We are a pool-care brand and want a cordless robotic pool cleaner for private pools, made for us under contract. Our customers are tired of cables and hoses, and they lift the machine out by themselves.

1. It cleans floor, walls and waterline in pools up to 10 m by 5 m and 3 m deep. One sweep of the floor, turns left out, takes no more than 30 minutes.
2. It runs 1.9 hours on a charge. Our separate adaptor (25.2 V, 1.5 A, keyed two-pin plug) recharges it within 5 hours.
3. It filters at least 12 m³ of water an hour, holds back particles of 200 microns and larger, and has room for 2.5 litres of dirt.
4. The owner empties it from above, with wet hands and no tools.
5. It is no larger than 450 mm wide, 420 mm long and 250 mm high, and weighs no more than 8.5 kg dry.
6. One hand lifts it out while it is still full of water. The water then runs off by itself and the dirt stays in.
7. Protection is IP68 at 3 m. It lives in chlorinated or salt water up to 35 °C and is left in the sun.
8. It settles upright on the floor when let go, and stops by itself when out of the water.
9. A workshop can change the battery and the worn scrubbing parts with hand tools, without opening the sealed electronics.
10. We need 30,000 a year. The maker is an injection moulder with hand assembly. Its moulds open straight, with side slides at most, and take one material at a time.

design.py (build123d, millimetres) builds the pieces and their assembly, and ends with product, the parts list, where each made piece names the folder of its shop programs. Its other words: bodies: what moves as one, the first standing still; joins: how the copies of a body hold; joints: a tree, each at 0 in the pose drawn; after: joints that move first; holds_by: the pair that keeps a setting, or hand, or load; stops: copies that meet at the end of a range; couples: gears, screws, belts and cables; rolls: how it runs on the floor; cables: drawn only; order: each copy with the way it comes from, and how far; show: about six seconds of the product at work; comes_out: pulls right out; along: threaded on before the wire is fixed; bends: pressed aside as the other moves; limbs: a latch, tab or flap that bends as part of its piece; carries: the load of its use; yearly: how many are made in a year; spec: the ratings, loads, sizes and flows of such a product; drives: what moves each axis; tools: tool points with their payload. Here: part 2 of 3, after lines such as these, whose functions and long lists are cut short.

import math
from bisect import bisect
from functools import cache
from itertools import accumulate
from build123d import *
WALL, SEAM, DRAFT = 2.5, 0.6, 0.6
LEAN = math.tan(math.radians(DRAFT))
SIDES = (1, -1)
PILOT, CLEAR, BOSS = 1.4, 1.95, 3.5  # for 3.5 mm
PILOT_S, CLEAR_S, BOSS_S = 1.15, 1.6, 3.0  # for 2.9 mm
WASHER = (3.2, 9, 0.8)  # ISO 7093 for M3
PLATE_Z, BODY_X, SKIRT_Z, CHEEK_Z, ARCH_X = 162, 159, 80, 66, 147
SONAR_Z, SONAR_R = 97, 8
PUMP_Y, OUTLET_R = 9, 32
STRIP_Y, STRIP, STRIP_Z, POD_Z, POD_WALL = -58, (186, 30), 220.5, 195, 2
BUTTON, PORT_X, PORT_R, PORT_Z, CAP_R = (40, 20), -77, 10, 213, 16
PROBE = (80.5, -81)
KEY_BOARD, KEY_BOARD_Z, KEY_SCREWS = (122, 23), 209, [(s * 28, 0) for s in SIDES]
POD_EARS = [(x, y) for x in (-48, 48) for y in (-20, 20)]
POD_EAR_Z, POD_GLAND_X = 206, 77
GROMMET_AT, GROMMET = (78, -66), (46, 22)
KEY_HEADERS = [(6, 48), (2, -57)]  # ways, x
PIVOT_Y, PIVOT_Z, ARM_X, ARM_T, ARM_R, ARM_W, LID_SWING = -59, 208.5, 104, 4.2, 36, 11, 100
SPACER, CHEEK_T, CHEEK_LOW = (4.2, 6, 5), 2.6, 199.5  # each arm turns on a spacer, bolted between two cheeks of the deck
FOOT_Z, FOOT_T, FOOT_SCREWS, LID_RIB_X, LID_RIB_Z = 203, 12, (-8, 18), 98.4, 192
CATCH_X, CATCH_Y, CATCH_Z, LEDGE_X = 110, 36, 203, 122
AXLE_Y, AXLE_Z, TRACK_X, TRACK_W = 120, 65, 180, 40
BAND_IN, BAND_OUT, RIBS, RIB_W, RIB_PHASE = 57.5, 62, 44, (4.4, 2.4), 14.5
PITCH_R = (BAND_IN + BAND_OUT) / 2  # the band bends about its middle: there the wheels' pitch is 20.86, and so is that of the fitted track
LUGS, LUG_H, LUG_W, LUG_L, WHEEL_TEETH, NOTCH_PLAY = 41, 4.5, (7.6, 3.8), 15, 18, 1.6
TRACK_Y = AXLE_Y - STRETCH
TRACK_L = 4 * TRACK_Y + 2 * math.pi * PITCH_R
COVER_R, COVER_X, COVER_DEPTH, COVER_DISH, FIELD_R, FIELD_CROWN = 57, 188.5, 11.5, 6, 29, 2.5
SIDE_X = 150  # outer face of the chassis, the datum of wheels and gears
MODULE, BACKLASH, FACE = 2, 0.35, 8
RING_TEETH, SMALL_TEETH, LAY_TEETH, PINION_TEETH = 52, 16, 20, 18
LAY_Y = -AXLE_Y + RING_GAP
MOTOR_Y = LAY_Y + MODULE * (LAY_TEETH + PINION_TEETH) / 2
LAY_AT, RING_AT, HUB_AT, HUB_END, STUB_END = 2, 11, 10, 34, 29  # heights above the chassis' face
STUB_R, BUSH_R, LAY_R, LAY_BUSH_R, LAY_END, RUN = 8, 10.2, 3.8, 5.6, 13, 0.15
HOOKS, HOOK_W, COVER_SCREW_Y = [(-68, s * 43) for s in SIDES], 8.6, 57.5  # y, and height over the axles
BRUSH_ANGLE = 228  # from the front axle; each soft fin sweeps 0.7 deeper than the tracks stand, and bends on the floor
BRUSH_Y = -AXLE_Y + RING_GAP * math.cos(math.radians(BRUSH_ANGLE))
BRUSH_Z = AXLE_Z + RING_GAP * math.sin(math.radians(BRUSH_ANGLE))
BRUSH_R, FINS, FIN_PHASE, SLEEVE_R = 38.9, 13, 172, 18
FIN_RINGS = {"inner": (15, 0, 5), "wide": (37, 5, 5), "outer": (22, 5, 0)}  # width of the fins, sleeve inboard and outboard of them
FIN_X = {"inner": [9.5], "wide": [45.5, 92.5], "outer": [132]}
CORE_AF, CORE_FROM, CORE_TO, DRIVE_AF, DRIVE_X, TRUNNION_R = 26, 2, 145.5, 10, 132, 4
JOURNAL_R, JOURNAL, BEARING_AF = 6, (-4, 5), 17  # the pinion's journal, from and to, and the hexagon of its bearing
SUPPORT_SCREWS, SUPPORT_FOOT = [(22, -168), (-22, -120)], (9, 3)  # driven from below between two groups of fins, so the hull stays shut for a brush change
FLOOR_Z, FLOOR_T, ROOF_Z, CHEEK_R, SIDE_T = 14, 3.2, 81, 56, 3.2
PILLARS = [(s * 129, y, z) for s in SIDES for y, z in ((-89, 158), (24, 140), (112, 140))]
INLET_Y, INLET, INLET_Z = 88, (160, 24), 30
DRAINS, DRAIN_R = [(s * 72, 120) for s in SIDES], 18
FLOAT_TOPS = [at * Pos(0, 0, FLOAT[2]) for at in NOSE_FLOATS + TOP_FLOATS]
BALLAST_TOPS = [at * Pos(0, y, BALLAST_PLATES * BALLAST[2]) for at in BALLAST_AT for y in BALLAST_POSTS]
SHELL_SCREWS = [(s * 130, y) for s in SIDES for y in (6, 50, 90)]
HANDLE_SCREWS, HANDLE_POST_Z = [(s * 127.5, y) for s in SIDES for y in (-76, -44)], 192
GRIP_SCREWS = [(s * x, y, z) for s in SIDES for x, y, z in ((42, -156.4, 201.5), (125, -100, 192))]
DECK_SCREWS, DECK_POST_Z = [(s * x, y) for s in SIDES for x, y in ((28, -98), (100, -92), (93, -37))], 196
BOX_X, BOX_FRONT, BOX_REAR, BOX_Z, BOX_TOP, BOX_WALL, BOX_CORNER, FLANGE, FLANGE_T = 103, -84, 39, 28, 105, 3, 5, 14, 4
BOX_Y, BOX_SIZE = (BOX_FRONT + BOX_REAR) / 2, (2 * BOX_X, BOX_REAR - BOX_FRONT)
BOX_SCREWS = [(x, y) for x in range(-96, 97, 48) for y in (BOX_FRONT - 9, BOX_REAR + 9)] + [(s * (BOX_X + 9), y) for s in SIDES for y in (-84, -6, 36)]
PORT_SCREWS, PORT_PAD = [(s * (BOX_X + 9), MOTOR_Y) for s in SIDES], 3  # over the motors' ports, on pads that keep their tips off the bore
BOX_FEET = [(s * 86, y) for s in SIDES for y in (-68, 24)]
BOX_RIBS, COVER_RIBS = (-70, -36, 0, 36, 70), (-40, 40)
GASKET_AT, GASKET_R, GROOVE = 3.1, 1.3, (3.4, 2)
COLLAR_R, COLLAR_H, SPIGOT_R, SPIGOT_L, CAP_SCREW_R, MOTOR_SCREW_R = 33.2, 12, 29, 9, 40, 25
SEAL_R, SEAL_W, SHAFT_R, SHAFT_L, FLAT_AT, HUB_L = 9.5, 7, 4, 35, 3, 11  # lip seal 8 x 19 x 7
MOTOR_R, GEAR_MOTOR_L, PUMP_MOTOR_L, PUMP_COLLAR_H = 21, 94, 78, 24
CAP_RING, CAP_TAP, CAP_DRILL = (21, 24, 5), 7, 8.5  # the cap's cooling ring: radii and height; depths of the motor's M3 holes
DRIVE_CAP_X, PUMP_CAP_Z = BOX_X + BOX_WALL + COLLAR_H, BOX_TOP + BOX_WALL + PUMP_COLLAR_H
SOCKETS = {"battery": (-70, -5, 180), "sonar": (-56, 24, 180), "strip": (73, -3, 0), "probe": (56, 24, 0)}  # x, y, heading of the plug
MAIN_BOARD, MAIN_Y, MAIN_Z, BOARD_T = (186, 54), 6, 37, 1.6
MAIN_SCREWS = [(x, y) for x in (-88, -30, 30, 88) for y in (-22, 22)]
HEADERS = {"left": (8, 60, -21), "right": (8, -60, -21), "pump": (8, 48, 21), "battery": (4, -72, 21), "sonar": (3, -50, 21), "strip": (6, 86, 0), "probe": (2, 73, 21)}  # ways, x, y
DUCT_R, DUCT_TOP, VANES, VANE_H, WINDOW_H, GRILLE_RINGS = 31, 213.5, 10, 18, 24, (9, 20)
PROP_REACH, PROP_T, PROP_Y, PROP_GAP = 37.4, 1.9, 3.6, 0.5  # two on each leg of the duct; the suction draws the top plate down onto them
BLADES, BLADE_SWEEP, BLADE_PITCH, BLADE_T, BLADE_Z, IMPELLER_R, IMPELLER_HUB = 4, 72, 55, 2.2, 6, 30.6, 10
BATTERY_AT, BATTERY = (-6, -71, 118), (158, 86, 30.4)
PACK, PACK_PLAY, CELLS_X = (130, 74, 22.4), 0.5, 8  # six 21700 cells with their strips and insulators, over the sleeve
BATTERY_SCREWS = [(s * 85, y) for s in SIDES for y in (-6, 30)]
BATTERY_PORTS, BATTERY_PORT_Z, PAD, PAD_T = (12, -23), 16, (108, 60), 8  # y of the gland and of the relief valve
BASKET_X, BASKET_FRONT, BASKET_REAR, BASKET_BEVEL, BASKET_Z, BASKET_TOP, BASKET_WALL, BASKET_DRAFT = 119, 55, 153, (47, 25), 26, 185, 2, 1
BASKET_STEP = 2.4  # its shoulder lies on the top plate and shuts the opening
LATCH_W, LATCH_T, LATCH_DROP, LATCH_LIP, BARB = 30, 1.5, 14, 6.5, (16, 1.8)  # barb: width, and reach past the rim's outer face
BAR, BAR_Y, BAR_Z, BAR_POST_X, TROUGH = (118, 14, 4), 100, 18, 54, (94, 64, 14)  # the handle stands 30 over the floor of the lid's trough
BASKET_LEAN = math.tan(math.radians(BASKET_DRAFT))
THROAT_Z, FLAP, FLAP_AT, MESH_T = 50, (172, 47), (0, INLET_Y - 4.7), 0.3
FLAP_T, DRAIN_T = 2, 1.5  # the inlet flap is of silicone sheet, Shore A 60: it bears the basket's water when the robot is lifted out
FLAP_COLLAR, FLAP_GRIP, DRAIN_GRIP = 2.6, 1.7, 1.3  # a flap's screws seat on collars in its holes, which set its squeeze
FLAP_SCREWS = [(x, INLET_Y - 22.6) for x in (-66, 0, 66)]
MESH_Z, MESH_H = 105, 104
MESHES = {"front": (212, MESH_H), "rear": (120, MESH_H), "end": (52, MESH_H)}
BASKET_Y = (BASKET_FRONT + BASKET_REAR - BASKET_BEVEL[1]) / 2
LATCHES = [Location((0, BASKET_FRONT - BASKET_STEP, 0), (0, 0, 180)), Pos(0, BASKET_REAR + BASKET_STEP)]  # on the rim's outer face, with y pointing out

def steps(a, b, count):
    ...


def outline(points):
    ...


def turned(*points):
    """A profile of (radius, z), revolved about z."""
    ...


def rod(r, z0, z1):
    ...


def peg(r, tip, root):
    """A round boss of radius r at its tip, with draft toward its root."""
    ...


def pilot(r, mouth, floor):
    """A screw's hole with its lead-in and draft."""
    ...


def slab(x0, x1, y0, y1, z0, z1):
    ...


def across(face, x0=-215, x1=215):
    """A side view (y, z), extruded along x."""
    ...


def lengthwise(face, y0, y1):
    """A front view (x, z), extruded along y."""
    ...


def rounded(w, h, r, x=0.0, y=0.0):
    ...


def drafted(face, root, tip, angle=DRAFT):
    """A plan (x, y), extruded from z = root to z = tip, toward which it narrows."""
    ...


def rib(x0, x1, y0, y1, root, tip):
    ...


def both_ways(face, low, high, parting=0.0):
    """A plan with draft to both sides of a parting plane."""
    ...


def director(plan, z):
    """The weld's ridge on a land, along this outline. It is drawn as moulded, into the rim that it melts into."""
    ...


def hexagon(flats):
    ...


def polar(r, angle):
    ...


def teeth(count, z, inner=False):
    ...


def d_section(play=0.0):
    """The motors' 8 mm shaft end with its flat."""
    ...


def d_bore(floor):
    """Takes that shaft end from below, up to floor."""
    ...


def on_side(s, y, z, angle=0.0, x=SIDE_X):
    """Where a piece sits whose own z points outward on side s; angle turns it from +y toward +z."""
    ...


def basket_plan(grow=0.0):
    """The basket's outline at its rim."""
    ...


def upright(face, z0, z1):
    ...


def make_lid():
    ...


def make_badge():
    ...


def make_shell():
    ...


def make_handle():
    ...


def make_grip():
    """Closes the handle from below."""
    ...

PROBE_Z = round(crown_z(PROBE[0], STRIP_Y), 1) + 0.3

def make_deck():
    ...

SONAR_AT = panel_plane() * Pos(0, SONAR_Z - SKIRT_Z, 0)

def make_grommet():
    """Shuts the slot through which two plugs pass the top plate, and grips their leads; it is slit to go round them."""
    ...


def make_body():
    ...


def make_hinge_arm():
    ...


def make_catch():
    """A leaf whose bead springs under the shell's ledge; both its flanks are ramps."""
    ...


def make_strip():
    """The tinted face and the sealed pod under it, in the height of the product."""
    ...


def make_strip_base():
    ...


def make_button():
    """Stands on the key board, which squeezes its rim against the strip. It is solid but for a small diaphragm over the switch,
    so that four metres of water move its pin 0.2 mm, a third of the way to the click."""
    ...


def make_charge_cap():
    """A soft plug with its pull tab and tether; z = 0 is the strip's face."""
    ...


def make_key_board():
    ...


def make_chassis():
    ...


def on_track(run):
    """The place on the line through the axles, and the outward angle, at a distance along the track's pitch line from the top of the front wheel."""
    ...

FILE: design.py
RIB_PLACES = [on_track(RIB_PHASE + k * TRACK_L / RIBS) for k in range(RIBS)]
LUG_PLACES = [on_track(math.pi * PITCH_R / 2 + k * TRACK_L / LUGS) for k in range(LUGS)]
WHEEL_ANGLE = {-AXLE_Y: 180, AXLE_Y: 180 / WHEEL_TEETH}  # of a notch: a lug lies at the front of the track, a gap at its rear


def tooth(r0, r1, w0, w1):
    return outline([(r0, -w0 / 2), (r1, -w1 / 2), (r1, w1 / 2), (r0, w0 / 2)])


def make_track():
    with BuildPart() as tread:
        add(upright(tooth(BAND_OUT - 0.5, AXLE_Z, *RIB_W), 0.2 - TRACK_W / 2, TRACK_W / 2 - 0.2))
        fillet(tread.faces().sort_by(Axis.X)[-1].edges().filter_by(Axis.Y), 2.9)
    lug = upright(tooth(BAND_IN + 0.4, BAND_IN - LUG_H, *LUG_W), -LUG_L / 2, LUG_L / 2)
    with BuildPart() as track:
        with BuildSketch():
            SlotCenterToCenter(2 * TRACK_Y, 2 * BAND_OUT)
            SlotCenterToCenter(2 * TRACK_Y, 2 * BAND_IN, mode=Mode.SUBTRACT)
        extrude(amount=TRACK_W / 2, both=True)
        for shape, places in ((tread.part, RIB_PLACES), (lug, LUG_PLACES)):
            with Locations(*[Location((y, 0, 0), (0, 0, angle)) for y, angle in places]):
                add(shape)
    return track.part


WEB_AT = RING_AT + FACE
RIM_END = COVER_X - SIDE_X - 0.5


def bush_r(z):
    """The bush's running face, which follows the wheel's draft."""
    return BUSH_R - (HUB_END - z) * math.tan(math.radians(1))


def make_wheel():
    top, rim = WEB_AT + WALL, BAND_IN - 0.05
    notched = []
    for inset in (0, 2.3):
        with BuildSketch() as sprocket:
            Circle(rim - inset)
            with PolarLocations(0, WHEEL_TEETH):
                add(tooth(rim + 1, BAND_IN - LUG_H - 0.5 - inset, LUG_W[0] + NOTCH_PLAY + 0.4 + 1.6 * inset, LUG_W[1] + NOTCH_PLAY - 0.4 + 1.3 * inset), mode=Mode.SUBTRACT)
        notched.append(sprocket.face())
    with BuildPart() as wheel:
        add(peg(rim - (top - RING_AT) * LEAN, RING_AT, top))
        add(teeth(RING_TEETH, RING_AT, inner=True), mode=Mode.SUBTRACT)
        add(drafted(notched[0], top, RIM_END))
        add(drafted(notched[1], RIM_END, top), mode=Mode.SUBTRACT)
        add([peg(12.4, HUB_AT, top), peg(12.6, HUB_END, top)])
        with PolarLocations(0, WHEEL_TEETH // 2):
            add(rib(12, BAND_IN - LUG_H - 1.6, -0.85, 0.85, top, top + 9))
        with BuildSketch(Plane.XY.offset(WEB_AT)):
            with PolarLocations(36, 3, start_angle=360 / WHEEL_TEETH):
                Circle(6)
        extrude(amount=WALL, mode=Mode.SUBTRACT)
        add(turned((0, HUB_AT), (bush_r(HUB_AT) + RUN, HUB_AT), (BUSH_R + RUN, HUB_END - 0.6), (BUSH_R + RUN + 0.6, HUB_END), (0, HUB_END)), mode=Mode.SUBTRACT)
    return wheel.part


def make_bush():
    """Goes over a stub axle, carries the wheel and holds it on. Two pairs of keys straddle the stub's ribs, so that it can't turn under its screw."""
    start, end, seat = HUB_AT - 2, HUB_END + 0.3, STUB_END + WALL
    with BuildPart() as bush:
        add(turned((STUB_R + 0.4, start), (bush_r(start) - 0.5, start), (bush_r(start), start + 0.5), (BUSH_R, end), (13.5, end), (13.5, end + 2), (STUB_R + 0.2, end + 2),
                   (STUB_R, seat), (CLEAR, seat), (CLEAR, STUB_END), (STUB_R - 0.25, STUB_END), (STUB_R - 0.03, start + 0.5)))
        with PolarLocations(0, 2):
            add([rib(5, STUB_R + 0.5, *sorted((s * 0.95, s * 2.25)), STUB_END + 0.5, STUB_END - 8) for s in SIDES])
    return bush.part


def mesh_angle(ring_angle, direction):
    """The angle of a small gear that meshes with the ring gear in this direction from the axle."""
    return direction + (ring_angle - direction) * RING_TEETH / SMALL_TEETH


LAY_ANGLE = mesh_angle(WHEEL_ANGLE[-AXLE_Y], 0)
BRUSH_PINION_ANGLE = min((mesh_angle(WHEEL_ANGLE[-AXLE_Y], BRUSH_ANGLE) + 360 * k / SMALL_TEETH for k in range(SMALL_TEETH)), key=lambda a: (a - FIN_PHASE) % (360 / FINS))
PINION_ANGLE = 180 + 180 / PINION_TEETH - LAY_ANGLE * LAY_TEETH / PINION_TEETH


def root_r(count):
    return MODULE * (count / 2 - 1.25)


def make_lay_gear():
    """Takes the motor's pinion on its large wheel and drives the ring gear with its small one."""
    web = LAY_AT + FACE
    with BuildPart() as lay:
        add([teeth(LAY_TEETH, LAY_AT), teeth(SMALL_TEETH, web)])
        add([peg(root_r(LAY_TEETH) - 2.2, web - WALL, LAY_AT), peg(root_r(SMALL_TEETH) - 2.2, web, web + FACE)], mode=Mode.SUBTRACT)
        add([peg(LAY_BUSH_R + 2.3, tip, web - 1) for tip in (0.3, LAY_END)])
        add(peg(LAY_BUSH_R + RUN, 0.3, LAY_END), mode=Mode.SUBTRACT)
    return lay.part


def make_lay_bush():
    """Goes over the chassis' pin, carries the lay gear and holds it on."""
    end, outer, inner = LAY_END + 0.3, LAY_BUSH_R + LAY_END * LEAN, LAY_R + 0.05
    with BuildPart() as bush:
        add(turned((inner + 0.6, 0.1), (LAY_BUSH_R - 0.4, 0.1), (LAY_BUSH_R, 0.6), (outer, end), (outer + 2, end), (outer + 2, end + 2), (CLEAR, end + 2), (CLEAR, end),
                   (inner, end), (inner + LAY_END * LEAN, 0.6)))
    return bush.part


SHAFT_END = DRIVE_CAP_X - SPIGOT_L + SHAFT_L - SIDE_X


def make_motor_pinion():
    top = LAY_AT + FACE - 0.5
    with BuildPart() as pinion:
        add(teeth(PINION_TEETH, top - FACE))
        add(peg(root_r(PINION_TEETH) - 2.2, top - FACE + WALL, top), mode=Mode.SUBTRACT)
        add(peg(6.5, SHAFT_END - HUB_L, top - FACE))
        add([peg(4.4, SHAFT_END + WALL, top), d_bore(SHAFT_END), rod(2.15, SHAFT_END, top)], mode=Mode.SUBTRACT)
    return pinion.part


def make_brush_pinion():
    """Runs in the brush's bearing and turns the core by a hexagon."""
    start, end, seat = RING_AT - 1, DRIVE_X - SIDE_X, DRIVE_X - SIDE_X + WALL
    with BuildPart() as pinion:
        add(teeth(SMALL_TEETH, start))
        add(peg(root_r(SMALL_TEETH) - 2.2, start + WALL, start + FACE), mode=Mode.SUBTRACT)
        add([peg(JOURNAL_R - 0.1, *JOURNAL), peg(7.2, JOURNAL[1], start), drafted(hexagon(DRIVE_AF), JOURNAL[0], end)])
        add([peg(3.5, seat, start + FACE), rod(CLEAR, end, seat)], mode=Mode.SUBTRACT)
    return pinion.part


def make_brush_bearing():
    """Goes into the side wall from the brush's side; its flange lies between the wall and the core, and takes the thrust."""
    start, wall, end = CORE_TO + 0.3 - SIDE_X, 0.5 - SIDE_T, JOURNAL[1] - 0.3
    with BuildPart() as bearing:
        add([rod(12, start, wall), drafted(hexagon(BEARING_AF), wall, end)])
        add(turned((0, start), (JOURNAL_R + RUN - 0.1, start), (JOURNAL_R + RUN, end - 0.5), (JOURNAL_R + RUN + 0.5, end), (0, end)), mode=Mode.SUBTRACT)
    return bearing.part


def cover_hook():
    """A leaf that passes the chassis' wall and catches behind it. Its barb points forward: with the screw out, the cover is pushed back 0.7 and comes off."""
    catch = SIDE_X - SIDE_T - COVER_X
    tip, root = catch - 5, COVER_DEPTH - 2.6
    leaf = outline([(0.6, root), (-2.5, root), (-2.35, -1), (-1.5, catch), (-2.35, catch), (-2.35, catch - 1.3), (-0.9, tip), (0, tip)])
    return lengthwise(leaf, -HOOK_W / 2, HOOK_W / 2) & rib(-9, 9, -HOOK_W / 2, HOOK_W / 2, root, tip - 1)


def cover_form(inset=0.0):
    """The cover's outside, or with inset its inside: a rounded rim that falls to a crease, and a crowned field within it."""
    top, field = COVER_DEPTH - inset, COVER_DEPTH - COVER_DISH - inset
    with BuildSketch(Plane.XZ) as section:
        with BuildLine():
            TangentArc((0, field + FIELD_CROWN), (FIELD_R + inset * 0.3, field), tangent=(1, 0))
            Polyline((0, field + FIELD_CROWN), (0, -inset), (COVER_R - inset, -inset), (COVER_R - inset - 0.2, top - 1.2))
            TangentArc((COVER_R - inset - 0.2, top - 1.2), (COVER_R - inset - 1.4, top), tangent=(-0.02, 1))
            Line((COVER_R - inset - 1.4, top), (COVER_R - 6, top))
            Spline((COVER_R - 6, top), (FIELD_R + inset * 0.3, field), tangents=((-1, 0), (-1, -0.55)))
        make_face()
    half = section.sketch.face()
    end = Pos(TRACK_Y, 0) * Rot(0, 0, -90) * Solid.revolve(half, 180, Axis.Z)
    run = Pos(-TRACK_Y, 0) * Solid.extrude(Rot(0, 0, 90) * half, (2 * TRACK_Y, 0, 0))
    return end.fuse(run, Rot(0, 0, 180) * end, Rot(0, 0, 180) * run).clean()


def make_side_cover():
    """z = 0 is its inner edge, and x runs to the rear."""
    root = COVER_DEPTH - COVER_DISH + FIELD_CROWN - 2
    with BuildPart() as cover:
        add(cover_form())
        add(cover_form(2.8), mode=Mode.SUBTRACT)
        with Locations(*[(s * AXLE_Y, 0) for s in SIDES]):  # rings that bear on the wheels' fixed bushes
            add(peg(12, SIDE_X + HUB_END + 2.3 - COVER_X, root).cut(peg(10.2, root, -3)))
        with Locations((COVER_SCREW_Y, 0)):  # its screw is reached through the basket's opening
            add(peg(BOSS - 0.2, SIDE_X - COVER_X, root))
            add(pilot(PILOT, SIDE_X - COVER_X, SIDE_X - COVER_X + 30), mode=Mode.SUBTRACT)
        add([Pos(y, z) * cover_hook() for y, z in HOOKS])
    return cover.part


# ---------------------------------------------------------------- brush

def make_fin_ring(kind):
    # one group of fins; the skin is made as rings, so that it leaves its mould
    width, inboard, outboard = FIN_RINGS[kind]
    low, high = -width / 2 - inboard, width / 2 + outboard
    with BuildPart() as fin:
        add(both_ways(tooth(SLEEVE_R - 1, BRUSH_R, 3, 2.2), -width / 2, width / 2))
        add(lengthwise(rounded(2 * BRUSH_R, width, 3.5), -3, 3), mode=Mode.INTERSECT)
    with BuildPart() as ring:
        add([turned((0, 0), (SLEEVE_R, 0), (SLEEVE_R - abs(z) * LEAN, z), (0, z)) for z in (low, high)])
        with PolarLocations(0, FINS):
            add(fin.part)
        add([drafted(hexagon(CORE_AF + 0.1 + 2 * abs(z) * LEAN), z, 0) for z in (low, high)], mode=Mode.SUBTRACT)
    return ring.part


def make_inner_ring():
    return make_fin_ring("inner")


def make_wide_ring():
    return make_fin_ring("wide")


def make_outer_ring():
    return make_fin_ring("outer")


def core_sockets():
    """The trunnion's bore at the inner end, and the pinion's hexagon with its screw hole at the outer one."""
    return [turned((0, CORE_FROM), (TRUNNION_R + 0.7, CORE_FROM), (TRUNNION_R + RUN + 0.1, CORE_FROM + 0.6), (TRUNNION_R + RUN, CORE_FROM + 13), (0, CORE_FROM + 13)),
            drafted(hexagon(DRIVE_AF + 0.2), CORE_TO, DRIVE_X).fuse(pilot(PILOT, DRIVE_X, DRIVE_X - 13))]


def make_brush_core():
    """A ribbed hexagon, parted through two of its corners; z = 0 is the robot's middle."""
    flange, corner = CORE_TO - WALL, CORE_AF / math.sqrt(3)
    with BuildPart() as core:
        ribs = [slab(-corner, corner, -1.2, 1.2, CORE_FROM, flange + 1), Rot(90, 0, 0) * both_ways(outline([(-1.1, CORE_FROM + 1), (1.1, CORE_FROM + 1), (1.1, flange + 1), (-1.1, flange + 1)]), -14, 14)]
        ribs += [Pos(0, 0, z) * Rot(90, 0, 0) * both_ways(rounded(40, 2.2, 0.5), -14, 14) for z in steps(CORE_FROM + 1.1, DRIVE_X - 1.1, 9)]
        add(ribs)
        add(upright(hexagon(CORE_AF), 0, flange + 1), mode=Mode.INTERSECT)
        add([rod(TRUNNION_R + 2.4, CORE_FROM, CORE_FROM + 15.4), rod(BOSS, DRIVE_X - 15, DRIVE_X), rod(7.6, DRIVE_X - 1.8, flange + 1)])
        add(rod(SLEEVE_R, flange - 1, CORE_TO) & Rot(90, 0, 0) * both_ways(rounded(60, 10, 1, 0, flange + 5), -20, 20))
        add(core_sockets(), mode=Mode.SUBTRACT)
    return core.part


def support_holes():
    return [Pos(y - BRUSH_Y, ROOF_Z - BRUSH_Z, x) * Rot(90, 0, 0) * rod(CLEAR_S, 0, SUPPORT_FOOT[1] + 0.3) for x, y in SUPPORT_SCREWS]


def make_brush_support():
    roof, (front, rear), (wide, thick) = ROOF_Z - BRUSH_Z, [y - BRUSH_Y for _, y in SUPPORT_SCREWS], SUPPORT_FOOT
    with BuildPart() as support:
        with BuildSketch():
            Circle(SLEEVE_R)
            Polygon((-15, 6), (15, 6), (rear + wide / 2, roof - 5), (rear + wide / 2, roof), (front - wide / 2, roof), (front - wide / 2, roof - 5), align=None)
        extrude(amount=CORE_FROM - 0.4, both=True)
        for x, y in SUPPORT_SCREWS:  # a foot to each side
            add(rib(y - BRUSH_Y - wide / 2, y - BRUSH_Y + wide / 2, roof - thick - abs(x) * LEAN, roof + 1, 0, x + math.copysign(wide / 2, x)))
        add([slab(-40, 40, roof, roof + 2, -40, 40), *support_holes()], mode=Mode.SUBTRACT)
        for s in SIDES:
            add(peg(TRUNNION_R - 0.05, s * (CORE_FROM + 12), 0))
            add(peg(1.8, s * 1.2, s * (CORE_FROM + 12)), mode=Mode.SUBTRACT)
    return support.part


# ---------------------------------------------------------------- dry box and pump

def box_plan(grow=0.0):
    return rounded(BOX_SIZE[0] + 2 * grow, BOX_SIZE[1] + 2 * grow, BOX_CORNER + grow, 0, BOX_Y)


def box_room():
    return drafted(box_plan(), BOX_TOP, BOX_Z + BOX_WALL, 1)


CAP_SCREWS = [polar(CAP_SCREW_R, math.radians(45 + 90 * k)) for k in range(4)]
MOTOR_SCREWS = [polar(MOTOR_SCREW_R, math.radians(90 * k)) for k in range(4)]


def port_bore(high=COLLAR_H):
    """Takes a motor cap's spigot, and at its mouth the O-ring 57 x 2.5."""
    return turned((0, -high - 7), (SPIGOT_R + 0.22 - (high + 4) * LEAN, -high - 7), (SPIGOT_R + 0.22, -3.4), (SPIGOT_R + 1.88, -3.4), (SPIGOT_R + 1.92, -0.5), (SPIGOT_R + 2.3, 0), (0, 0))


def port_collar(high=COLLAR_H):
    """The collar for a motor cap; z = 0 is its face."""
    root = -high - 2
    with BuildPart() as collar:
        add([peg(COLLAR_R - 0.4, 0, root), *[Pos(x, y) * peg(BOSS, 0, root) for x, y in CAP_SCREWS]])
        with PolarLocations(0, 4, start_angle=45):
            add(rib(COLLAR_R - 1.5, CAP_SCREW_R - 2.2, -1, 1, root, -1))
        add([Pos(x, y) * pilot(PILOT, 0, -high) for x, y in CAP_SCREWS], mode=Mode.SUBTRACT)
    return collar.part


def make_dry_box():
    floor, under = BOX_Z + BOX_WALL, BOX_TOP - FLANGE_T
    with BuildPart() as box:
        add([drafted(box_plan(BOX_WALL), BOX_TOP, BOX_Z, 1), upright(box_plan(FLANGE), under, BOX_TOP)])
        add([on_side(s, MOTOR_Y, AXLE_Z, x=DRIVE_CAP_X) * port_collar() for s in SIDES] +
            [Pos(x, y) * peg(BOSS, under - 7.5, under + 1) for x, y in BOX_SCREWS] + [Pos(x, y) * peg(BOSS, FLOOR_Z + FLOOR_T, BOX_Z + 1) for x, y in BOX_FEET])
        add([on_side(s, MOTOR_Y, under - 1, x=BOX_X) * drafted(rounded(2 * BOSS, 7, 1), 0, FLANGE - 1.6) for s in SIDES])  # webs for the screws over the ports
        add([rib(x - 1.2, x + 1.2, BOX_FRONT - 1, BOX_REAR + 1, BOX_Z + 0.5, BOX_Z - 9) for x in BOX_RIBS])
        add([box_room(), *[on_side(s, MOTOR_Y, AXLE_Z, x=DRIVE_CAP_X) * port_bore() for s in SIDES]], mode=Mode.SUBTRACT)
        add(upright(box_plan(GASKET_AT + GROOVE[0] / 2), BOX_TOP - GROOVE[1], BOX_TOP).cut(upright(box_plan(GASKET_AT - GROOVE[0] / 2), under, BOX_TOP + 1)), mode=Mode.SUBTRACT)
        add([Pos(x, MAIN_Y + y) * peg(BOSS_S, tip, floor - 1) for x, y in MAIN_SCREWS for tip in (MAIN_Z, BOX_Z - 1.6)])
        add([Pos(x, y) * pilot(PILOT, BOX_TOP, under - 8) for x, y in BOX_SCREWS] + [Pos(x, y) * pilot(PILOT, FLOOR_Z + FLOOR_T, BOX_Z + 0.5) for x, y in BOX_FEET] +
            [Pos(x, y) * pilot(PILOT, BOX_TOP, under - 4) for x, y in PORT_SCREWS] + [Pos(x, MAIN_Y + y) * pilot(PILOT_S, MAIN_Z, MAIN_Z - 8.5) for x, y in MAIN_SCREWS], mode=Mode.SUBTRACT)
    return box.part


def make_box_gasket():
    path = box_plan(GASKET_AT).outer_wire()
    with BuildPart() as gasket:
        with BuildSketch(Plane(path @ 0, z_dir=path % 0)):
            Circle(GASKET_R)
        sweep(path=path)
    return gasket.part


BATTERY_POSTS = [(BATTERY_AT[0] + x, BATTERY_AT[1] + y) for x, y in BATTERY_SCREWS]


def make_box_cover():
    top = BOX_TOP + BOX_WALL
    with BuildPart() as cover:
        add([upright(box_plan(FLANGE), BOX_TOP, top), Pos(0, PUMP_Y, PUMP_CAP_Z) * port_collar(PUMP_COLLAR_H), *[Pos(x, y) * peg(BOSS + 0.5, top + PORT_PAD, top - 1) for x, y in PORT_SCREWS]])
        add(upright(box_plan(-0.4), BOX_TOP - 3, BOX_TOP).cut(upright(box_plan(-2.2), BOX_TOP - 4, top)))
        add([Pos(x, y) * peg(BOSS, BATTERY_AT[2], top - 1) for x, y in BATTERY_POSTS] + [rib(-70, 62, y - 0.9, y + 0.9, top - 1, BATTERY_AT[2]) for _, y in BATTERY_POSTS[:2]])
        add([rib(x - 1.5, x + 1.5, BOX_FRONT - 5, BOX_REAR + 5, top - 1, BATTERY_AT[2]) for x in COVER_RIBS] + [rib(-1.2, 1.2, BOX_FRONT - 4, PUMP_Y - COLLAR_R + 1, top - 1, BATTERY_AT[2])])
        add([Pos(0, PUMP_Y, PUMP_CAP_Z) * port_bore(PUMP_COLLAR_H), *[Pos(x, y) * pilot(PILOT, BATTERY_AT[2], top - 1.2) for x, y in BATTERY_POSTS]], mode=Mode.SUBTRACT)
        with BuildSketch(Plane.XY.offset(BOX_TOP)):
            with Locations(*BOX_SCREWS):
                Circle(CLEAR)
            with Locations(*[at[:2] for at in SOCKETS.values()]):
                Circle(6.1)
        extrude(amount=BOX_WALL, mode=Mode.SUBTRACT)
        add([Pos(x, y) * peg(CLEAR, BOX_TOP, top + PORT_PAD) for x, y in PORT_SCREWS], mode=Mode.SUBTRACT)
    return cover.part


CAP_SIDE, SEAL_SEAT, SEAL_LEDGE = 2 * (CAP_SCREWS[0][0] + 4.5), SEAL_W + 2 - SPIGOT_L, SEAL_R - 2
CAP_STOCK, SPIGOT_FIT, SPIGOT_LEAD, SEAL_LEAD = 0.4, 0.03, (0.5, 1), (0.4, 0.8)  # lead-ins: radial and axial


def make_cap_casting():
    """The motor cap as die-cast, with stock on the spigot, on the motor's land and in the seal's seat."""
    stock, land, (inner, outer, high) = CAP_STOCK, -SPIGOT_L - CAP_STOCK, CAP_RING
    with BuildPart() as casting:
        add(drafted(rounded(CAP_SIDE, CAP_SIDE, 4.5), 0, WALL, 3))
        add([turned((inner - 0.4, WALL), (outer + 0.2, WALL), (outer, WALL + high), (inner, WALL + high)), turned((0, 0), (SPIGOT_R + stock + 0.3, 0), (SPIGOT_R + stock, land), (0, land))])
        fillet([edge for edge in casting.edges().filter_by_position(Axis.Z, WALL - 0.1, WALL + 0.1) if edge.is_closed], 0.8)
        stays = [Rot(0, 0, 90 * k) * drafted(rounded(SPIGOT_R, 3.2, 0.8, SPIGOT_R / 2), 1, land - 2, 3.2) for k in range(4)] + [Pos(x, y) * turned((0, 1), (BOSS + 0.3, 1), (BOSS - 0.4, land - 2), (0, land - 2)) for x, y in MOTOR_SCREWS]
        pockets = turned((SEAL_R + 2.6, land - 1), (SPIGOT_R - 2.15, land - 1), (SPIGOT_R - 2.7, 0), (SEAL_R + 3.15, 0)).cut(*stays).solids()  # they keep the wall even
        add([pocket.fillet(0.8, [edge for edge in pocket.edges() if edge.center().Z > land]) for pocket in pockets], mode=Mode.SUBTRACT)
        add([turned((0, land), (SEAL_R - stock + 0.15, land), (SEAL_R - stock - 0.35, SEAL_SEAT - stock), (SEAL_LEDGE, SEAL_SEAT - stock), (SEAL_LEDGE + 0.3, WALL), (0, WALL)),
             *[Pos(x, y) * turned((0, 0), (CLEAR - 0.1, 0), (CLEAR + 0.2, WALL), (0, WALL)) for x, y in CAP_SCREWS]], mode=Mode.SUBTRACT)
    return casting.part


def make_motor_cap():
    """Each motor lies on its cap with heat paste, and the pool cools the cap's wet side: at 0.5 K/W the pump's 11 W leave its flange 6 K over the water.
    The lip seal goes in from the dry side, and the motor's pilot follows it into the same bore."""
    land, spigot = -SPIGOT_L, SPIGOT_R - SPIGOT_FIT
    with BuildPart() as cap:
        add(make_cap_casting())
        add([turned((0, land - 1), (SPIGOT_R + 2, land - 1), (SPIGOT_R + 2, 0), (spigot, 0), (spigot, land + SPIGOT_LEAD[1]), (spigot - SPIGOT_LEAD[0], land),
                    (SEAL_R + SEAL_LEAD[0], land), (SEAL_R, land + SEAL_LEAD[1]), (SEAL_R, SEAL_SEAT), (0, SEAL_SEAT)),
             *[Pos(x, y, land) * turned((0, 0), (1.5, 0), (1.5, CAP_TAP), (1.25, CAP_TAP), (1.25, CAP_DRILL), (0, CAP_DRILL + 0.75)) for x, y in MOTOR_SCREWS]], mode=Mode.SUBTRACT)
    return cap.part


BLADE_RISE = BLADE_PITCH * BLADE_SWEEP / 360


def blade(low, high, reach=IMPELLER_R):
    """A screw surface about z, thickened from low to high."""
    face = outline([(IMPELLER_HUB - 1.5, 0, low), (reach, 0, low), (reach, 0, high), (IMPELLER_HUB - 1.5, 0, high)])
    return Solid.make_loft([(Pos(0, 0, BLADE_Z + BLADE_RISE * t) * Rot(0, 0, -BLADE_SWEEP * t) * face).outer_wire() for t in steps(0, 1, 6)])


def make_impeller():
    """z = 0 is the end of the motor's shaft; it lifts when it turns anticlockwise, seen from above, which keeps its screw tight."""
    top = BLADE_Z + BLADE_RISE + BLADE_T
    with BuildPart() as impeller:
        add(turned((0, -HUB_L), (6.4, -HUB_L), (6.6, 0), (IMPELLER_HUB, BLADE_Z - 2), (IMPELLER_HUB + 0.05, BLADE_Z), (IMPELLER_HUB - 0.15, top), (0, top)))
        with PolarLocations(0, BLADES):  # under a blade, the hub's draft runs the other way
            add([blade(-BLADE_T / 2, BLADE_T / 2), blade(-20, 0) & peg(IMPELLER_HUB + 0.3, BLADE_Z - 2, top)])
        add([turned((0, WALL), (4.6, WALL), (IMPELLER_HUB - 2.5, BLADE_Z), (IMPELLER_HUB - 2.25, top), (0, top)), d_bore(0), rod(2.15, 0, top)], mode=Mode.SUBTRACT)
    return impeller.part


DUCT_Z = PUMP_CAP_Z + WALL
DUCT_H = DUCT_TOP - DUCT_Z


def duct_outside():
    return peg(DUCT_R + 2.2, DUCT_H, 0)

def make_duct():
    """The impeller's tube with the guide vanes that show in the outlet."""
    vanes = DUCT_H - VANE_H
    with BuildPart() as duct:
        add(duct_outside())
        add([peg(DUCT_R, vanes, 0), peg(DUCT_R, vanes, DUCT_H)], mode=Mode.SUBTRACT)
        with PolarLocations(0, 4):  # intake windows
            add(across(outline([(-19.5, -1), (19.5, -1), (18.5, WINDOW_H), (-18.5, WINDOW_H)]), 15, 40), mode=Mode.SUBTRACT)
        with BuildSketch():
            with PolarLocations(CAP_SCREW_R - 1.5, 4, start_angle=45):
                RectangleRounded(12, 10, 1.5)
            with Locations(*CAP_SCREWS):
                Circle(CLEAR, mode=Mode.SUBTRACT)
        extrude(amount=WALL)
        with PolarLocations(0, 4, start_angle=45):
            add([rib(DUCT_R + 1.5, PROP_REACH, s * PROP_Y - PROP_T / 2, s * PROP_Y + PROP_T / 2, WALL, PLATE_Z - WALL - PROP_GAP - DUCT_Z) for s in SIDES])
        hub, ring = GRILLE_RINGS
        add([turned((ring - 0.8, vanes), (ring + 0.8, vanes), (ring + 0.6, DUCT_H), (ring - 0.6, DUCT_H)),
             turned((hub - 0.8, vanes), (hub + 0.8, vanes), (hub + 0.6, DUCT_H), (hub - 0.7, DUCT_H), (hub - 0.8, DUCT_H - 4), (0, DUCT_H - 4), (0, DUCT_H - 6), (hub - 0.95, DUCT_H - 6))])
        with PolarLocations(0, VANES, start_angle=18):
            add(rib(hub - 0.3, DUCT_R + 1, -0.8, 0.8, vanes, DUCT_H))
    return duct.part


# ---------------------------------------------------------------- battery

def battery_plan(inset=0.0):
    return rounded(BATTERY[0] - 2 * inset, BATTERY[1] - 2 * inset, 8 - inset)


BATTERY_GLAND_AT, BATTERY_VALVE_AT = [Pos(-BATTERY[0] / 2, y, WALL) * Rot(0, 1, 0) * Pos(0, 0, BATTERY_PORT_Z - WALL) * Rot(0, -90, 0) for y in BATTERY_PORTS]


def battery_room():
    return drafted(battery_plan(WALL), WALL, BATTERY[2], 1)


def make_battery_case():
    with BuildPart() as case:
        add(drafted(battery_plan(), WALL, BATTERY[2] + WALL, 1))
        fillet(case.faces().sort_by(Axis.Z)[-1].edges(), 2.5)
        add([battery_room(), *[at * rod(6.1, -4, 1) for at in (BATTERY_GLAND_AT, BATTERY_VALVE_AT)]], mode=Mode.SUBTRACT)
    return case.part


def make_battery_base():
    with BuildPart() as base:
        with BuildSketch():
            add(battery_plan())
            with Locations(*[(x * 0.95, y) for x, y in BATTERY_SCREWS]):
                RectangleRounded(18, 11, 3)
            with Locations(*BATTERY_SCREWS):
                Circle(CLEAR, mode=Mode.SUBTRACT)
        extrude(amount=WALL)
        add(upright(battery_plan(WALL + 0.2), WALL, 2 * WALL).cut(upright(battery_plan(WALL + 1.7), 0, 9)))
        add(director(battery_plan(WALL / 2), WALL))
        # six stops stand round the pack, which lies flat on the floor
        side, end = PACK[1] / 2 + PACK_PLAY, PACK[0] / 2 + PACK_PLAY
        add([rib(x - 6, x + 6, *sorted((s * side, s * (side + 1.6))), WALL, WALL + 12) for x in (CELLS_X - 32, CELLS_X + 32) for s in SIDES])
        add([rib(*sorted((CELLS_X + s * end, CELLS_X + s * (end + 1.6))), -26, -10, WALL, WALL + 13) for s in SIDES])
    return base.part


def make_battery_pad():
    with BuildPart() as pad:
        with BuildSketch():
            RectangleRounded(*PAD, 4)
        extrude(amount=PAD_T)
    return pad.part


# ---------------------------------------------------------------- basket

def basket_form(inset=0.0):
    return [drafted(basket_plan(grow - inset), BASKET_TOP, z + inset, BASKET_DRAFT) for grow, z in ((0, BASKET_Z), (BASKET_STEP, PLATE_Z))]


def mesh_places():
    """The middle of each mesh panel on the outside of the basket's wall, with z pointing out."""
    inward = (BASKET_TOP - MESH_Z) * BASKET_LEAN
    spots = [("front", 0, BASKET_FRONT + inward, 0), ("rear", 0, BASKET_REAR - inward, 180), ("end", BASKET_X - inward, BASKET_Y, 90), ("end", inward - BASKET_X, BASKET_Y, -90)]
    return [(kind, Pos(x, y, MESH_Z) * Rot(0, 0, turn) * Rot(90 + BASKET_DRAFT, 0, 0)) for kind, x, y, turn in spots]


def panes(width, height, columns, rows, bar=5):
    """Windows between bars, in a field of this size."""
    w, h = (width - bar) / columns, (height - bar) / rows
    return [rounded(w - bar, h - bar, 2.5, (i - (columns - 1) / 2) * w, (j - (rows - 1) / 2) * h) for i in range(columns) for j in range(rows)]


def latch_places():
    """The middle of the window for each of the lid's latches, in the same way."""
    drop = LATCH_DROP + 2
    return [("latch", rim * Pos(0, -drop * BASKET_LEAN, BASKET_TOP - drop) * Rot(0, 0, 180) * Rot(90 + BASKET_DRAFT, 0, 0)) for rim in LATCHES]


def wall_windows(kind):
    openings = [rounded(BARB[0] + 2, 4.3, 0.6)] if kind == "latch" else panes(*MESHES[kind], round(MESHES[kind][0] / 52), 2)
    return [drafted(opening, 1, -BASKET_WALL - 0.2, 2 * BASKET_DRAFT) for opening in openings]


def throat(grow=0.0):
    """The inlet's throat, which drops over the chassis' chimney."""
    return drafted(rounded(INLET[0] + 4.8 + 2 * grow, INLET[1] + 4.8 + 2 * grow, 8.2 + grow, 0, INLET_Y), BASKET_Z - (0 if grow else 1), THROAT_Z + (0 if grow else 1), 1)


def make_basket():
    with BuildPart() as basket:
        add(basket_form())
        add(basket_form(BASKET_WALL), mode=Mode.SUBTRACT)
        add([throat(BASKET_WALL), *[Pos(x, y) * peg(BOSS_S, THROAT_Z, BASKET_Z + 1) for x, y in FLAP_SCREWS]])
        add([place * window for kind, place in mesh_places() + latch_places() for window in wall_windows(kind)], mode=Mode.SUBTRACT)
        add([throat(), *[Pos(x, y) * pilot(PILOT_S, THROAT_Z, BASKET_Z + BASKET_WALL + 1) for x, y in FLAP_SCREWS]], mode=Mode.SUBTRACT)
    return basket.part


BAR_SCREWS = [(s * BAR_POST_X, BAR_Y) for s in SIDES]
LATCH_IN, LATCH_OUT, LATCH_KNEE, LATCH_END = 0.3, 0.3 + LATCH_T, -LATCH_DROP - 3.5, -LATCH_DROP - 7.5


def latch_part(width, *points):
    """A side view (outward from the rim, z), with draft on its flanks."""
    return across(outline(points), -width / 2, width / 2) & rib(-width / 2, width / 2, -9, 12, BASKET_WALL, -25)


def lid_latch():
    """A leaf outside the basket's wall, whose barb enters a window. A load on the handle bows it further in; a finger under its lip opens it with 12 N."""
    width, reach = BARB
    leaf = latch_part(LATCH_W, (-1, BASKET_WALL), (-1, 0), (LATCH_IN, 0), (LATCH_IN + 0.2, LATCH_KNEE - 0.6), (LATCH_LIP - 1.4, LATCH_END), (LATCH_LIP, LATCH_END), (LATCH_LIP - 0.1, LATCH_END + 0.8),
                      (LATCH_OUT + 0.2, LATCH_KNEE), (LATCH_OUT, 0), (LATCH_OUT - 0.05, BASKET_WALL))
    return leaf.fuse(latch_part(width, (LATCH_IN + 0.5, 0), (-reach, 0), (-reach, -LATCH_DROP - 0.8), (LATCH_IN + 0.2, LATCH_KNEE - 0.3), (LATCH_IN + 0.5, LATCH_KNEE - 0.3)))


def barb_notch():
    """The mould reaches through it to the barb; the basket's rim shuts it."""
    return rib(-BARB[0] / 2, BARB[0] / 2, -BARB[1] - 0.18, LATCH_IN, BASKET_WALL, -LATCH_DROP)


def trough(grow=0.0):
    return drafted(rounded(TROUGH[0] + 2 * grow, TROUGH[1] + 2 * grow, 12 + grow, 0, BAR_Y), BASKET_WALL, BASKET_WALL - TROUGH[2] - grow, 5)


def make_basket_lid():
    """z = 0 lies on the basket's rim."""
    lip = BASKET_STEP - BASKET_WALL - 0.3
    with BuildPart() as lid:
        add([upright(basket_plan(BASKET_STEP), 0, BASKET_WALL), trough(BASKET_WALL)])
        add(upright(basket_plan(lip), -3, 0).cut(upright(basket_plan(lip - 1.6), -4, 1)))
        add([rim * lid_latch() for rim in LATCHES])
        add([trough(), *[rim * barb_notch() for rim in LATCHES]], mode=Mode.SUBTRACT)
        with Locations(*BAR_SCREWS):
            Cylinder(CLEAR, 6, mode=Mode.SUBTRACT)
    return lid.part


def make_basket_handle():
    """A bar on two posts; z = 0 lies on the basket's rim."""
    with BuildPart() as handle:
        add(both_ways(rounded(BAR[0], BAR[1], BAR[1], 0, BAR_Y), BAR_Z, BAR_Z + BAR[2], BAR_Z + BAR[2] / 2))
        fillet([edge for k in (0, -1) for edge in handle.faces().sort_by(Axis.Z)[k].edges()], 1.5)
        add([Pos(x, y) * peg(BOSS + 0.2, BASKET_WALL, BAR_Z + 1) for x, y in BAR_SCREWS])
        add([Pos(x, y) * pilot(PILOT, BASKET_WALL, BAR_Z) for x, y in BAR_SCREWS], mode=Mode.SUBTRACT)
    return handle.part


def make_inlet_flap():
    with BuildPart() as flap:
        with BuildSketch():
            with Locations(FLAP_AT):
                RectangleRounded(*FLAP, 5)
            with Locations(*FLAP_SCREWS):
                Circle(FLAP_COLLAR + 0.1, mode=Mode.SUBTRACT)
        extrude(amount=FLAP_T)
    return flap.part


def make_flap_bar():
    with BuildPart() as bar:
        with BuildSketch():
            SlotOverall(INLET[0], 7.6)
        extrude(amount=2)
        with Locations(*[(x, 0) for x, _ in FLAP_SCREWS]):
            add(peg(FLAP_COLLAR, -FLAP_GRIP, 0))
            Cylinder(CLEAR_S, 6, mode=Mode.SUBTRACT)
    return bar.part


# ---------------------------------------------------------------- bought parts

def make_mesh(width, height):
    with BuildPart() as mesh:
        add(upright(rounded(width, height, 3), 0, MESH_T))
    return mesh.part


def make_motor(length):
    """A 42 mm motor with its flange; z = 0 is the flange's face."""
    with BuildPart() as motor:
        add(turned((SHAFT_R + 0.1, 2), (SEAL_R - 0.02, 2), (SEAL_R - 0.02, 0), (28.5, 0), (28.5, -2.5), (MOTOR_R, -2.5), (MOTOR_R, 9 - length), (MOTOR_R - 0.6, 9 - length),
                   (MOTOR_R - 0.6, 1 - length), (MOTOR_R - 1.6, -length), (0, -length), (0, -24), (SHAFT_R + 0.1, -24)))
        with Locations(*MOTOR_SCREWS):
            Cylinder(CLEAR_S, 6, mode=Mode.SUBTRACT)
    return motor.part


def make_motor_shaft():
    with BuildPart() as shaft:
        add([rod(SHAFT_R, -23.9, SHAFT_L - 12), upright(d_section(), SHAFT_L - 12, SHAFT_L)])
        add(rod(2, SHAFT_L - 12, SHAFT_L), mode=Mode.SUBTRACT)
    return shaft.part


def make_revolved(*points):
    with BuildPart() as part:
        add(turned(*points))
    return part.part


def make_ring(bore, outside, width):
    return make_revolved((bore / 2, 0), (outside / 2, 0), (outside / 2, width), (bore / 2, width))


def make_lip_seal():
    return make_revolved((SHAFT_R + 0.6, 0), (SEAL_R + 0.1, 0), (SEAL_R + 0.1, SEAL_W), (SEAL_R - 1.5, SEAL_W), (SEAL_R - 1.5, 2), (6, 2), (6, SEAL_W - 1), (SHAFT_R + 0.6, SEAL_W - 1), (SHAFT_R - 0.1, 4.5), (SHAFT_R + 0.6, 2))


def make_o_ring(bore, cord):
    with BuildPart() as ring:
        Torus((bore + cord) / 2, cord / 2)
    return ring.part


def make_screw(d, length, head, high, point=True):
    """A pan head screw with a cross recess."""
    tip = [(0.1 * d, -length), (d / 2, 0.8 * d - length)] if point else [(0.39 * d, -length), (d / 2, 0.12 * d - length)]
    with BuildPart() as screw:
        add(turned((0, -length), *tip, (d / 2, 0), (head / 2, 0), (head / 2, 0.55 * high), (0.33 * head, high), (0, high)))
        with Locations((0, 0, high)):
            Box(0.55 * head, 0.14 * head, high, mode=Mode.SUBTRACT)
            Box(0.14 * head, 0.55 * head, high, mode=Mode.SUBTRACT)
    return screw.part


def make_nut(d, flats, high):
    with BuildPart() as nut:
        add(upright(hexagon(flats), 0, high))
        Cylinder(d / 2, 3 * high, mode=Mode.SUBTRACT)
    return nut.part


def make_gland():
    with BuildPart() as gland:
        add(turned((0, -8), (6, -8), (6, 5.5), (8.35, 5.5), (8.35, 16), (7.95, 17.1), (6, 22), (0, 22)))
        add(upright(hexagon(15), 0, 3.5))
        Cylinder(3, 60, mode=Mode.SUBTRACT)
    return gland.part


SOCKET_GROOVE = 1.15  # squeezes an O-ring 8 x 1.5 by 23%


def make_charge_socket():
    """Two pins potted in a closed body, with a groove for the O-ring under its flange and a key in its shroud."""
    with BuildPart() as socket:
        add(turned((0, -13), (3.25, -13), (3.25, -8), (4, -8), (4, SOCKET_GROOVE), (6, SOCKET_GROOVE), (6, 0), (7.2, 0), (7.2, 2.6), (5.4, 2.6), (5.4, 6.6), (4.4, 6.6), (4.4, 2), (0, 2)))
        add([slab(-0.6, 0.6, 3.2, 4.8, 2, 6.6), *[Pos(s * 1.9, 0) * rod(0.75, 2, 6) for s in SIDES]])
    return socket.part


def make_relief_valve():
    with BuildPart() as valve:
        add([rod(6, -8, 0), upright(hexagon(17), 0, 4), rod(7.5, 4, 7)])
    return valve.part


def make_socket():
    """A keyed M12 panel socket."""
    with BuildPart() as socket:
        add([rod(6, -9, 13), upright(hexagon(16), 0, 4)])
        add(rod(4.2, 6, 13).cut(slab(3.4, 5, -0.7, 0.7, 5, 14)), mode=Mode.SUBTRACT)
    return socket.part


PLUG_Z, PLUG_L = 24, 24


def make_plug():
    """The angled plug that goes over it; the cable leaves toward +x."""
    with BuildPart() as plug:
        add([turned((6, 5), (7.8, 5), (7.8, 16), (6, 17), (6, PLUG_Z + 4), (4.5, PLUG_Z + 5.5), (0, PLUG_Z + 5.5), (0, 7), (3.2, 7), (3.2, 13), (6, 13)),
             Pos(0, 0, PLUG_Z) * Rot(0, 90, 0) * turned((0, 0), (5.2, 0), (4.8, 15), (3.8, PLUG_L), (0, PLUG_L))])
    return plug.part


def make_header(ways):
    """A JST XH header with its plug pushed home."""
    with BuildPart() as header:
        Box(2.5 * ways + 2.4, 5.8, 7, align=(Align.CENTER, Align.CENTER, Align.MIN))
        Box(2.5 * ways + 0.8, 4.1, 9.8, align=(Align.CENTER, Align.CENTER, Align.MIN))
    return header.part


def make_sonar():
    return make_revolved((0, 0.6), (SONAR_R + 0.6, 0.6), (SONAR_R + 1, 0), (SONAR_R, 0), (SONAR_R, -WALL - 0.1), (SONAR_R + 0.6, -WALL - 0.1), (SONAR_R - 0.5, -WALL - 3), (SONAR_R - 0.5, -14), (0, -14))


def make_probe():
    return make_revolved((0, 2.2), (1, 2.2), (1, 1), (1.8, 1), (1.8, 1.6), (4, 1.6), (4.6, 1), (4.6, 0), (2.9, 0), (2.9, -5.1), (3.4, -5.1), (2.6, -8), (2.6, -9), (0, -9))


def make_cells():
    """Six 21700 cells in a shrink sleeve, with the protection board at one end."""
    length, width, high = PACK
    with BuildPart() as pack:
        add(lengthwise(rounded(length, high, high, 0, high / 2), -width / 2, width / 2))
        with Locations((-length / 2, 14, high / 2)):
            Box(10, 40, 16)
    return pack.part


# ---------------------------------------------------------------- where the pieces sit

FLIP = Rot(180, 0, 0)
DRIVE_CAPS = [on_side(s, MOTOR_Y, AXLE_Z, x=DRIVE_CAP_X) for s in SIDES]
CAPS = DRIVE_CAPS + [Pos(0, PUMP_Y, PUMP_CAP_Z)]
MOTORS = [cap * Pos(0, 0, -SPIGOT_L) for cap in CAPS]
SHAFTS = [motor * Rot(0, 0, s * PINION_ANGLE) for motor, s in zip(MOTORS, (*SIDES, 0))]
AXLES = [(s, y) for y in (-AXLE_Y, AXLE_Y) for s in SIDES]
BRUSHES = [on_side(s, BRUSH_Y, BRUSH_Z, BRUSH_PINION_ANGLE, x=0) for s in SIDES]
PIVOTS = [on_side(s, PIVOT_Y, PIVOT_Z, x=ARM_X) for s in SIDES]
STRIP_AT, BATTERY_PLACE, MAIN_AT = Pos(0, STRIP_Y), Pos(*BATTERY_AT), Pos(0, MAIN_Y, MAIN_Z)
COVER_TOP, FLAP_Y = BOX_TOP + BOX_WALL, FLAP_SCREWS[0][1]
SOCKET_PLACES = [Location((x, y, COVER_TOP), (0, 0, heading)) for x, y, heading in SOCKETS.values()]
NUT_PLACES = [at * Pos(0, 0, -BOX_WALL) * FLIP for at in SOCKET_PLACES]
NUT_PLACES += [BATTERY_PLACE * at * Pos(0, 0, -WALL) * FLIP for at in (BATTERY_GLAND_AT, BATTERY_VALVE_AT)] + [STRIP_AT * Pos(POD_GLAND_X, 0, POD_Z)]
HEADER_PLACES = [(ways, MAIN_AT * Location((x, y, BOARD_T), (0, 0, 0 if y else 90))) for ways, x, y in HEADERS.values()]
HEADER_PLACES += [(ways, STRIP_AT * Location((x, 0, KEY_BOARD_Z), (180, 0, 90))) for ways, x in KEY_HEADERS]


def down(points, z):
    return [Pos(x, y, z) for x, y in points]


def up(points, z):
    return [Pos(x, y, z) * FLIP for x, y in points]


# Every screw, by its job: its size and its places
SCREWS = {
    "motor": ("M3x8", [m * at for m in MOTORS for at in up(MOTOR_SCREWS, -2.5)]),
    "main board": ("2.9x9.5", [MAIN_AT * at for at in down(MAIN_SCREWS, BOARD_T)]),
    "cap": ("3.5x13", [cap * at for cap in DRIVE_CAPS for at in down(CAP_SCREWS, WALL)]),
    "box cover": ("3.5x13", down(BOX_SCREWS, COVER_TOP) + down(PORT_SCREWS, COVER_TOP + PORT_PAD)),
    "duct": ("3.5x16", [CAPS[2] * at for at in down(CAP_SCREWS, 2 * WALL)]),
    "battery": ("3.5x13", down(BATTERY_POSTS, BATTERY_AT[2] + WALL)),
    "box": ("3.5x13", up(BOX_FEET, FLOOR_Z)),
    "drain": ("2.9x9.5", up(DRAINS, FLOOR_Z - DRAIN_GRIP - WASHER[2])),
    "float": ("2.9x9.5", [at * Pos(0, 0, WASHER[2]) for at in FLOAT_TOPS]),
    "ballast": ("2.9x9.5", [at * Pos(0, 0, WASHER[2]) for at in BALLAST_TOPS]),
    "support": ("2.9x9.5", up(SUPPORT_SCREWS, ROOF_Z - SUPPORT_FOOT[1])),
    "brush": ("3.5x13", [brush * Pos(0, 0, DRIVE_X + WALL) for brush in BRUSHES]),
    "shaft": ("M4x12", [shaft * Pos(0, 0, SHAFT_L + WALL) for shaft in SHAFTS]),
    "lay gear": ("3.5x13", [on_side(s, LAY_Y, AXLE_Z) * Pos(0, 0, LAY_END + 2.3) for s in SIDES]),
    "axle": ("3.5x16", [on_side(s, y, AXLE_Z) * Pos(0, 0, STUB_END + WALL) for s, y in AXLES]),
    "side cover": ("3.5x16", [on_side(s, COVER_SCREW_Y, AXLE_Z, x=SIDE_X - SIDE_T + LEAN * (AXLE_Z - FLOOR_Z)) * FLIP for s in SIDES]),
    "flap": ("2.9x19", down(FLAP_SCREWS, THROAT_Z + FLAP_GRIP + 2)),
    "basket handle": ("3.5x13", up(BAR_SCREWS, BASKET_TOP)),
    "key board": ("2.9x9.5", [STRIP_AT * at for at in up(KEY_SCREWS, KEY_BOARD_Z)]),
    "strip": ("2.9x9.5", [STRIP_AT * at for at in up(POD_EARS, POD_EAR_Z)]),
    "arm": ("2.9x19", up([(s * ARM_X, y) for s in SIDES for y in FOOT_SCREWS], FOOT_Z - FOOT_T)),
    "catch": ("2.9x9.5", up([(s * CATCH_X, CATCH_Y) for s in SIDES], CATCH_Z - WALL)),
    "pivot": ("M4x16", [pivot * Pos(0, 0, -SPACER[2] / 2 - CHEEK_T) * FLIP for pivot in PIVOTS]),
    "grip": ("2.9x9.5", [Pos(x, y, z) * FLIP for x, y, z in GRIP_SCREWS]),
    "shell": ("3.5x13", up(SHELL_SCREWS, PLATE_Z - WALL)),
    "handle": ("3.5x13", up(HANDLE_SCREWS, HANDLE_POST_Z)),
    "deck": ("3.5x13", up(DECK_SCREWS, DECK_POST_Z)),
    "pillar": ("3.5x16", [Pos(*at) * FLIP for at in PILLARS]),
}
SCREW_SIZES = {"2.9x9.5": (2.9, 9.5, 5.5, 2.4), "2.9x19": (2.9, 19, 5.5, 2.4), "3.5x13": (3.5, 13, 6.6, 2.9), "3.5x16": (3.5, 16, 6.6, 2.9),
               "M3x8": (3, 8, 5.6, 2.4, False), "M4x12": (4, 12, 8, 3.1, False), "M4x16": (4, 16, 8, 3.1, False)}


def copies(shape, places):
    return [place * shape for place in places]


def screws_of(size):
    return copies(make_screw(*SCREW_SIZES[size]), [at for kind, places in SCREWS.values() if kind == size for at in places])


def screws(job):
    """The names of the screws that do this job."""
    size, places = SCREWS[job]
    before = sum(len(earlier) for kind, earlier in list(SCREWS.values())[:list(SCREWS).index(job)] if kind == size)
    return [f"Screw {size}-{before + k + 1}" for k in range(len(places))]


def names(piece, count, first=1):
    return [f"{piece}-{k}" for k in range(first, first + count)]


def fin_rings(kind):
    return [brush * Pos(0, 0, x) for brush in BRUSHES for x in FIN_X[kind]]


def headers(ways):
    return copies(make_header(ways), [at for n, at in HEADER_PLACES if n == ways])


def meshes(kind):
    return copies(make_mesh(*MESHES[kind]), [at for name, at in mesh_places() if name == kind])


if __name__ == "__main__":
    assembly = Compound(children=[
        make_chassis(),  # Chassis-1
        make_body(),  # Body-1
        Pos(*GROMMET_AT, PLATE_Z) * make_grommet(),  # Grommet-1
        make_shell(),  # Shell-1
        make_handle(),  # Handle-1
        make_grip(),  # Handle grip-1
        make_deck(),  # Deck-1
        make_lid(),  # Lid-1
        make_badge(),  # Badge-1
        *copies(make_hinge_arm(), [on_side(1, PIVOT_Y, PIVOT_Z, x=s * ARM_X) for s in SIDES]),  # Hinge arm
        *copies(make_ring(*SPACER), [pivot * Pos(0, 0, -SPACER[2] / 2) for pivot in PIVOTS]),  # Spacer
        *copies(make_nut(4, 7, 5), [pivot * Pos(0, 0, SPACER[2] / 2 + CHEEK_T) for pivot in PIVOTS]),  # Lock nut
        *copies(make_catch(), [Location((s * CATCH_X, CATCH_Y, CATCH_Z), (0, 0, 90 - 90 * s)) for s in SIDES]),  # Lid catch
        STRIP_AT * make_strip(),  # Control strip-1
        STRIP_AT * Pos(0, 0, POD_Z) * make_strip_base(),  # Strip base-1
        STRIP_AT * Pos(0, 0, KEY_BOARD_Z + BOARD_T) * make_button(),  # Button-1
        STRIP_AT * Pos(0, 0, KEY_BOARD_Z) * make_key_board(),  # Key board-1
        STRIP_AT * Pos(PORT_X, 0, STRIP_Z) * make_charge_cap(),  # Charge cap-1
        STRIP_AT * Pos(PORT_X, 0, PORT_Z) * make_charge_socket(),  # Charge socket-1
        STRIP_AT * Pos(PORT_X, 0, PORT_Z + SOCKET_GROOVE / 2) * make_o_ring(8, 1.5),  # Socket O-ring-1
        STRIP_AT * Pos(PORT_X, 0, PORT_Z - 1.8) * FLIP * make_nut(8, 13, 4),  # Nut M8-1
        Pos(*PROBE, PROBE_Z) * make_probe(),  # Water probe-1
        SONAR_AT * make_sonar(),  # Ultrasonic sensor-1
        *copies(make_track(), [on_side(1, 0, AXLE_Z, x=s * TRACK_X) for s in SIDES]),  # Track
        *copies(make_side_cover(), [on_side(s, 0, AXLE_Z, x=COVER_X) for s in SIDES]),  # Side cover
        *copies(make_wheel(), [on_side(s, y, AXLE_Z, WHEEL_ANGLE[y]) for s, y in AXLES]),  # Wheel
        *copies(make_bush(), [on_side(s, y, AXLE_Z) for s, y in AXLES]),  # Wheel bush
        *copies(make_lay_gear(), [on_side(s, LAY_Y, AXLE_Z, LAY_ANGLE) for s in SIDES]),  # Lay gear
        *copies(make_lay_bush(), [on_side(s, LAY_Y, AXLE_Z) for s in SIDES]),  # Lay bush
        *copies(make_motor_pinion(), [on_side(s, MOTOR_Y, AXLE_Z, PINION_ANGLE) for s in SIDES]),  # Motor pinion
        *copies(make_brush_pinion(), [brush * Pos(0, 0, SIDE_X) for brush in BRUSHES]),  # Brush pinion
        *copies(make_brush_bearing(), [on_side(s, BRUSH_Y, BRUSH_Z) for s in SIDES]),  # Brush bearing
        *copies(make_brush_core(), BRUSHES),  # Brush core
        *copies(make_inner_ring(), fin_rings("inner")),  # Inner fin ring
        *copies(make_wide_ring(), fin_rings("wide")),  # Wide fin ring
        *copies(make_outer_ring(), fin_rings("outer")),  # Outer fin ring
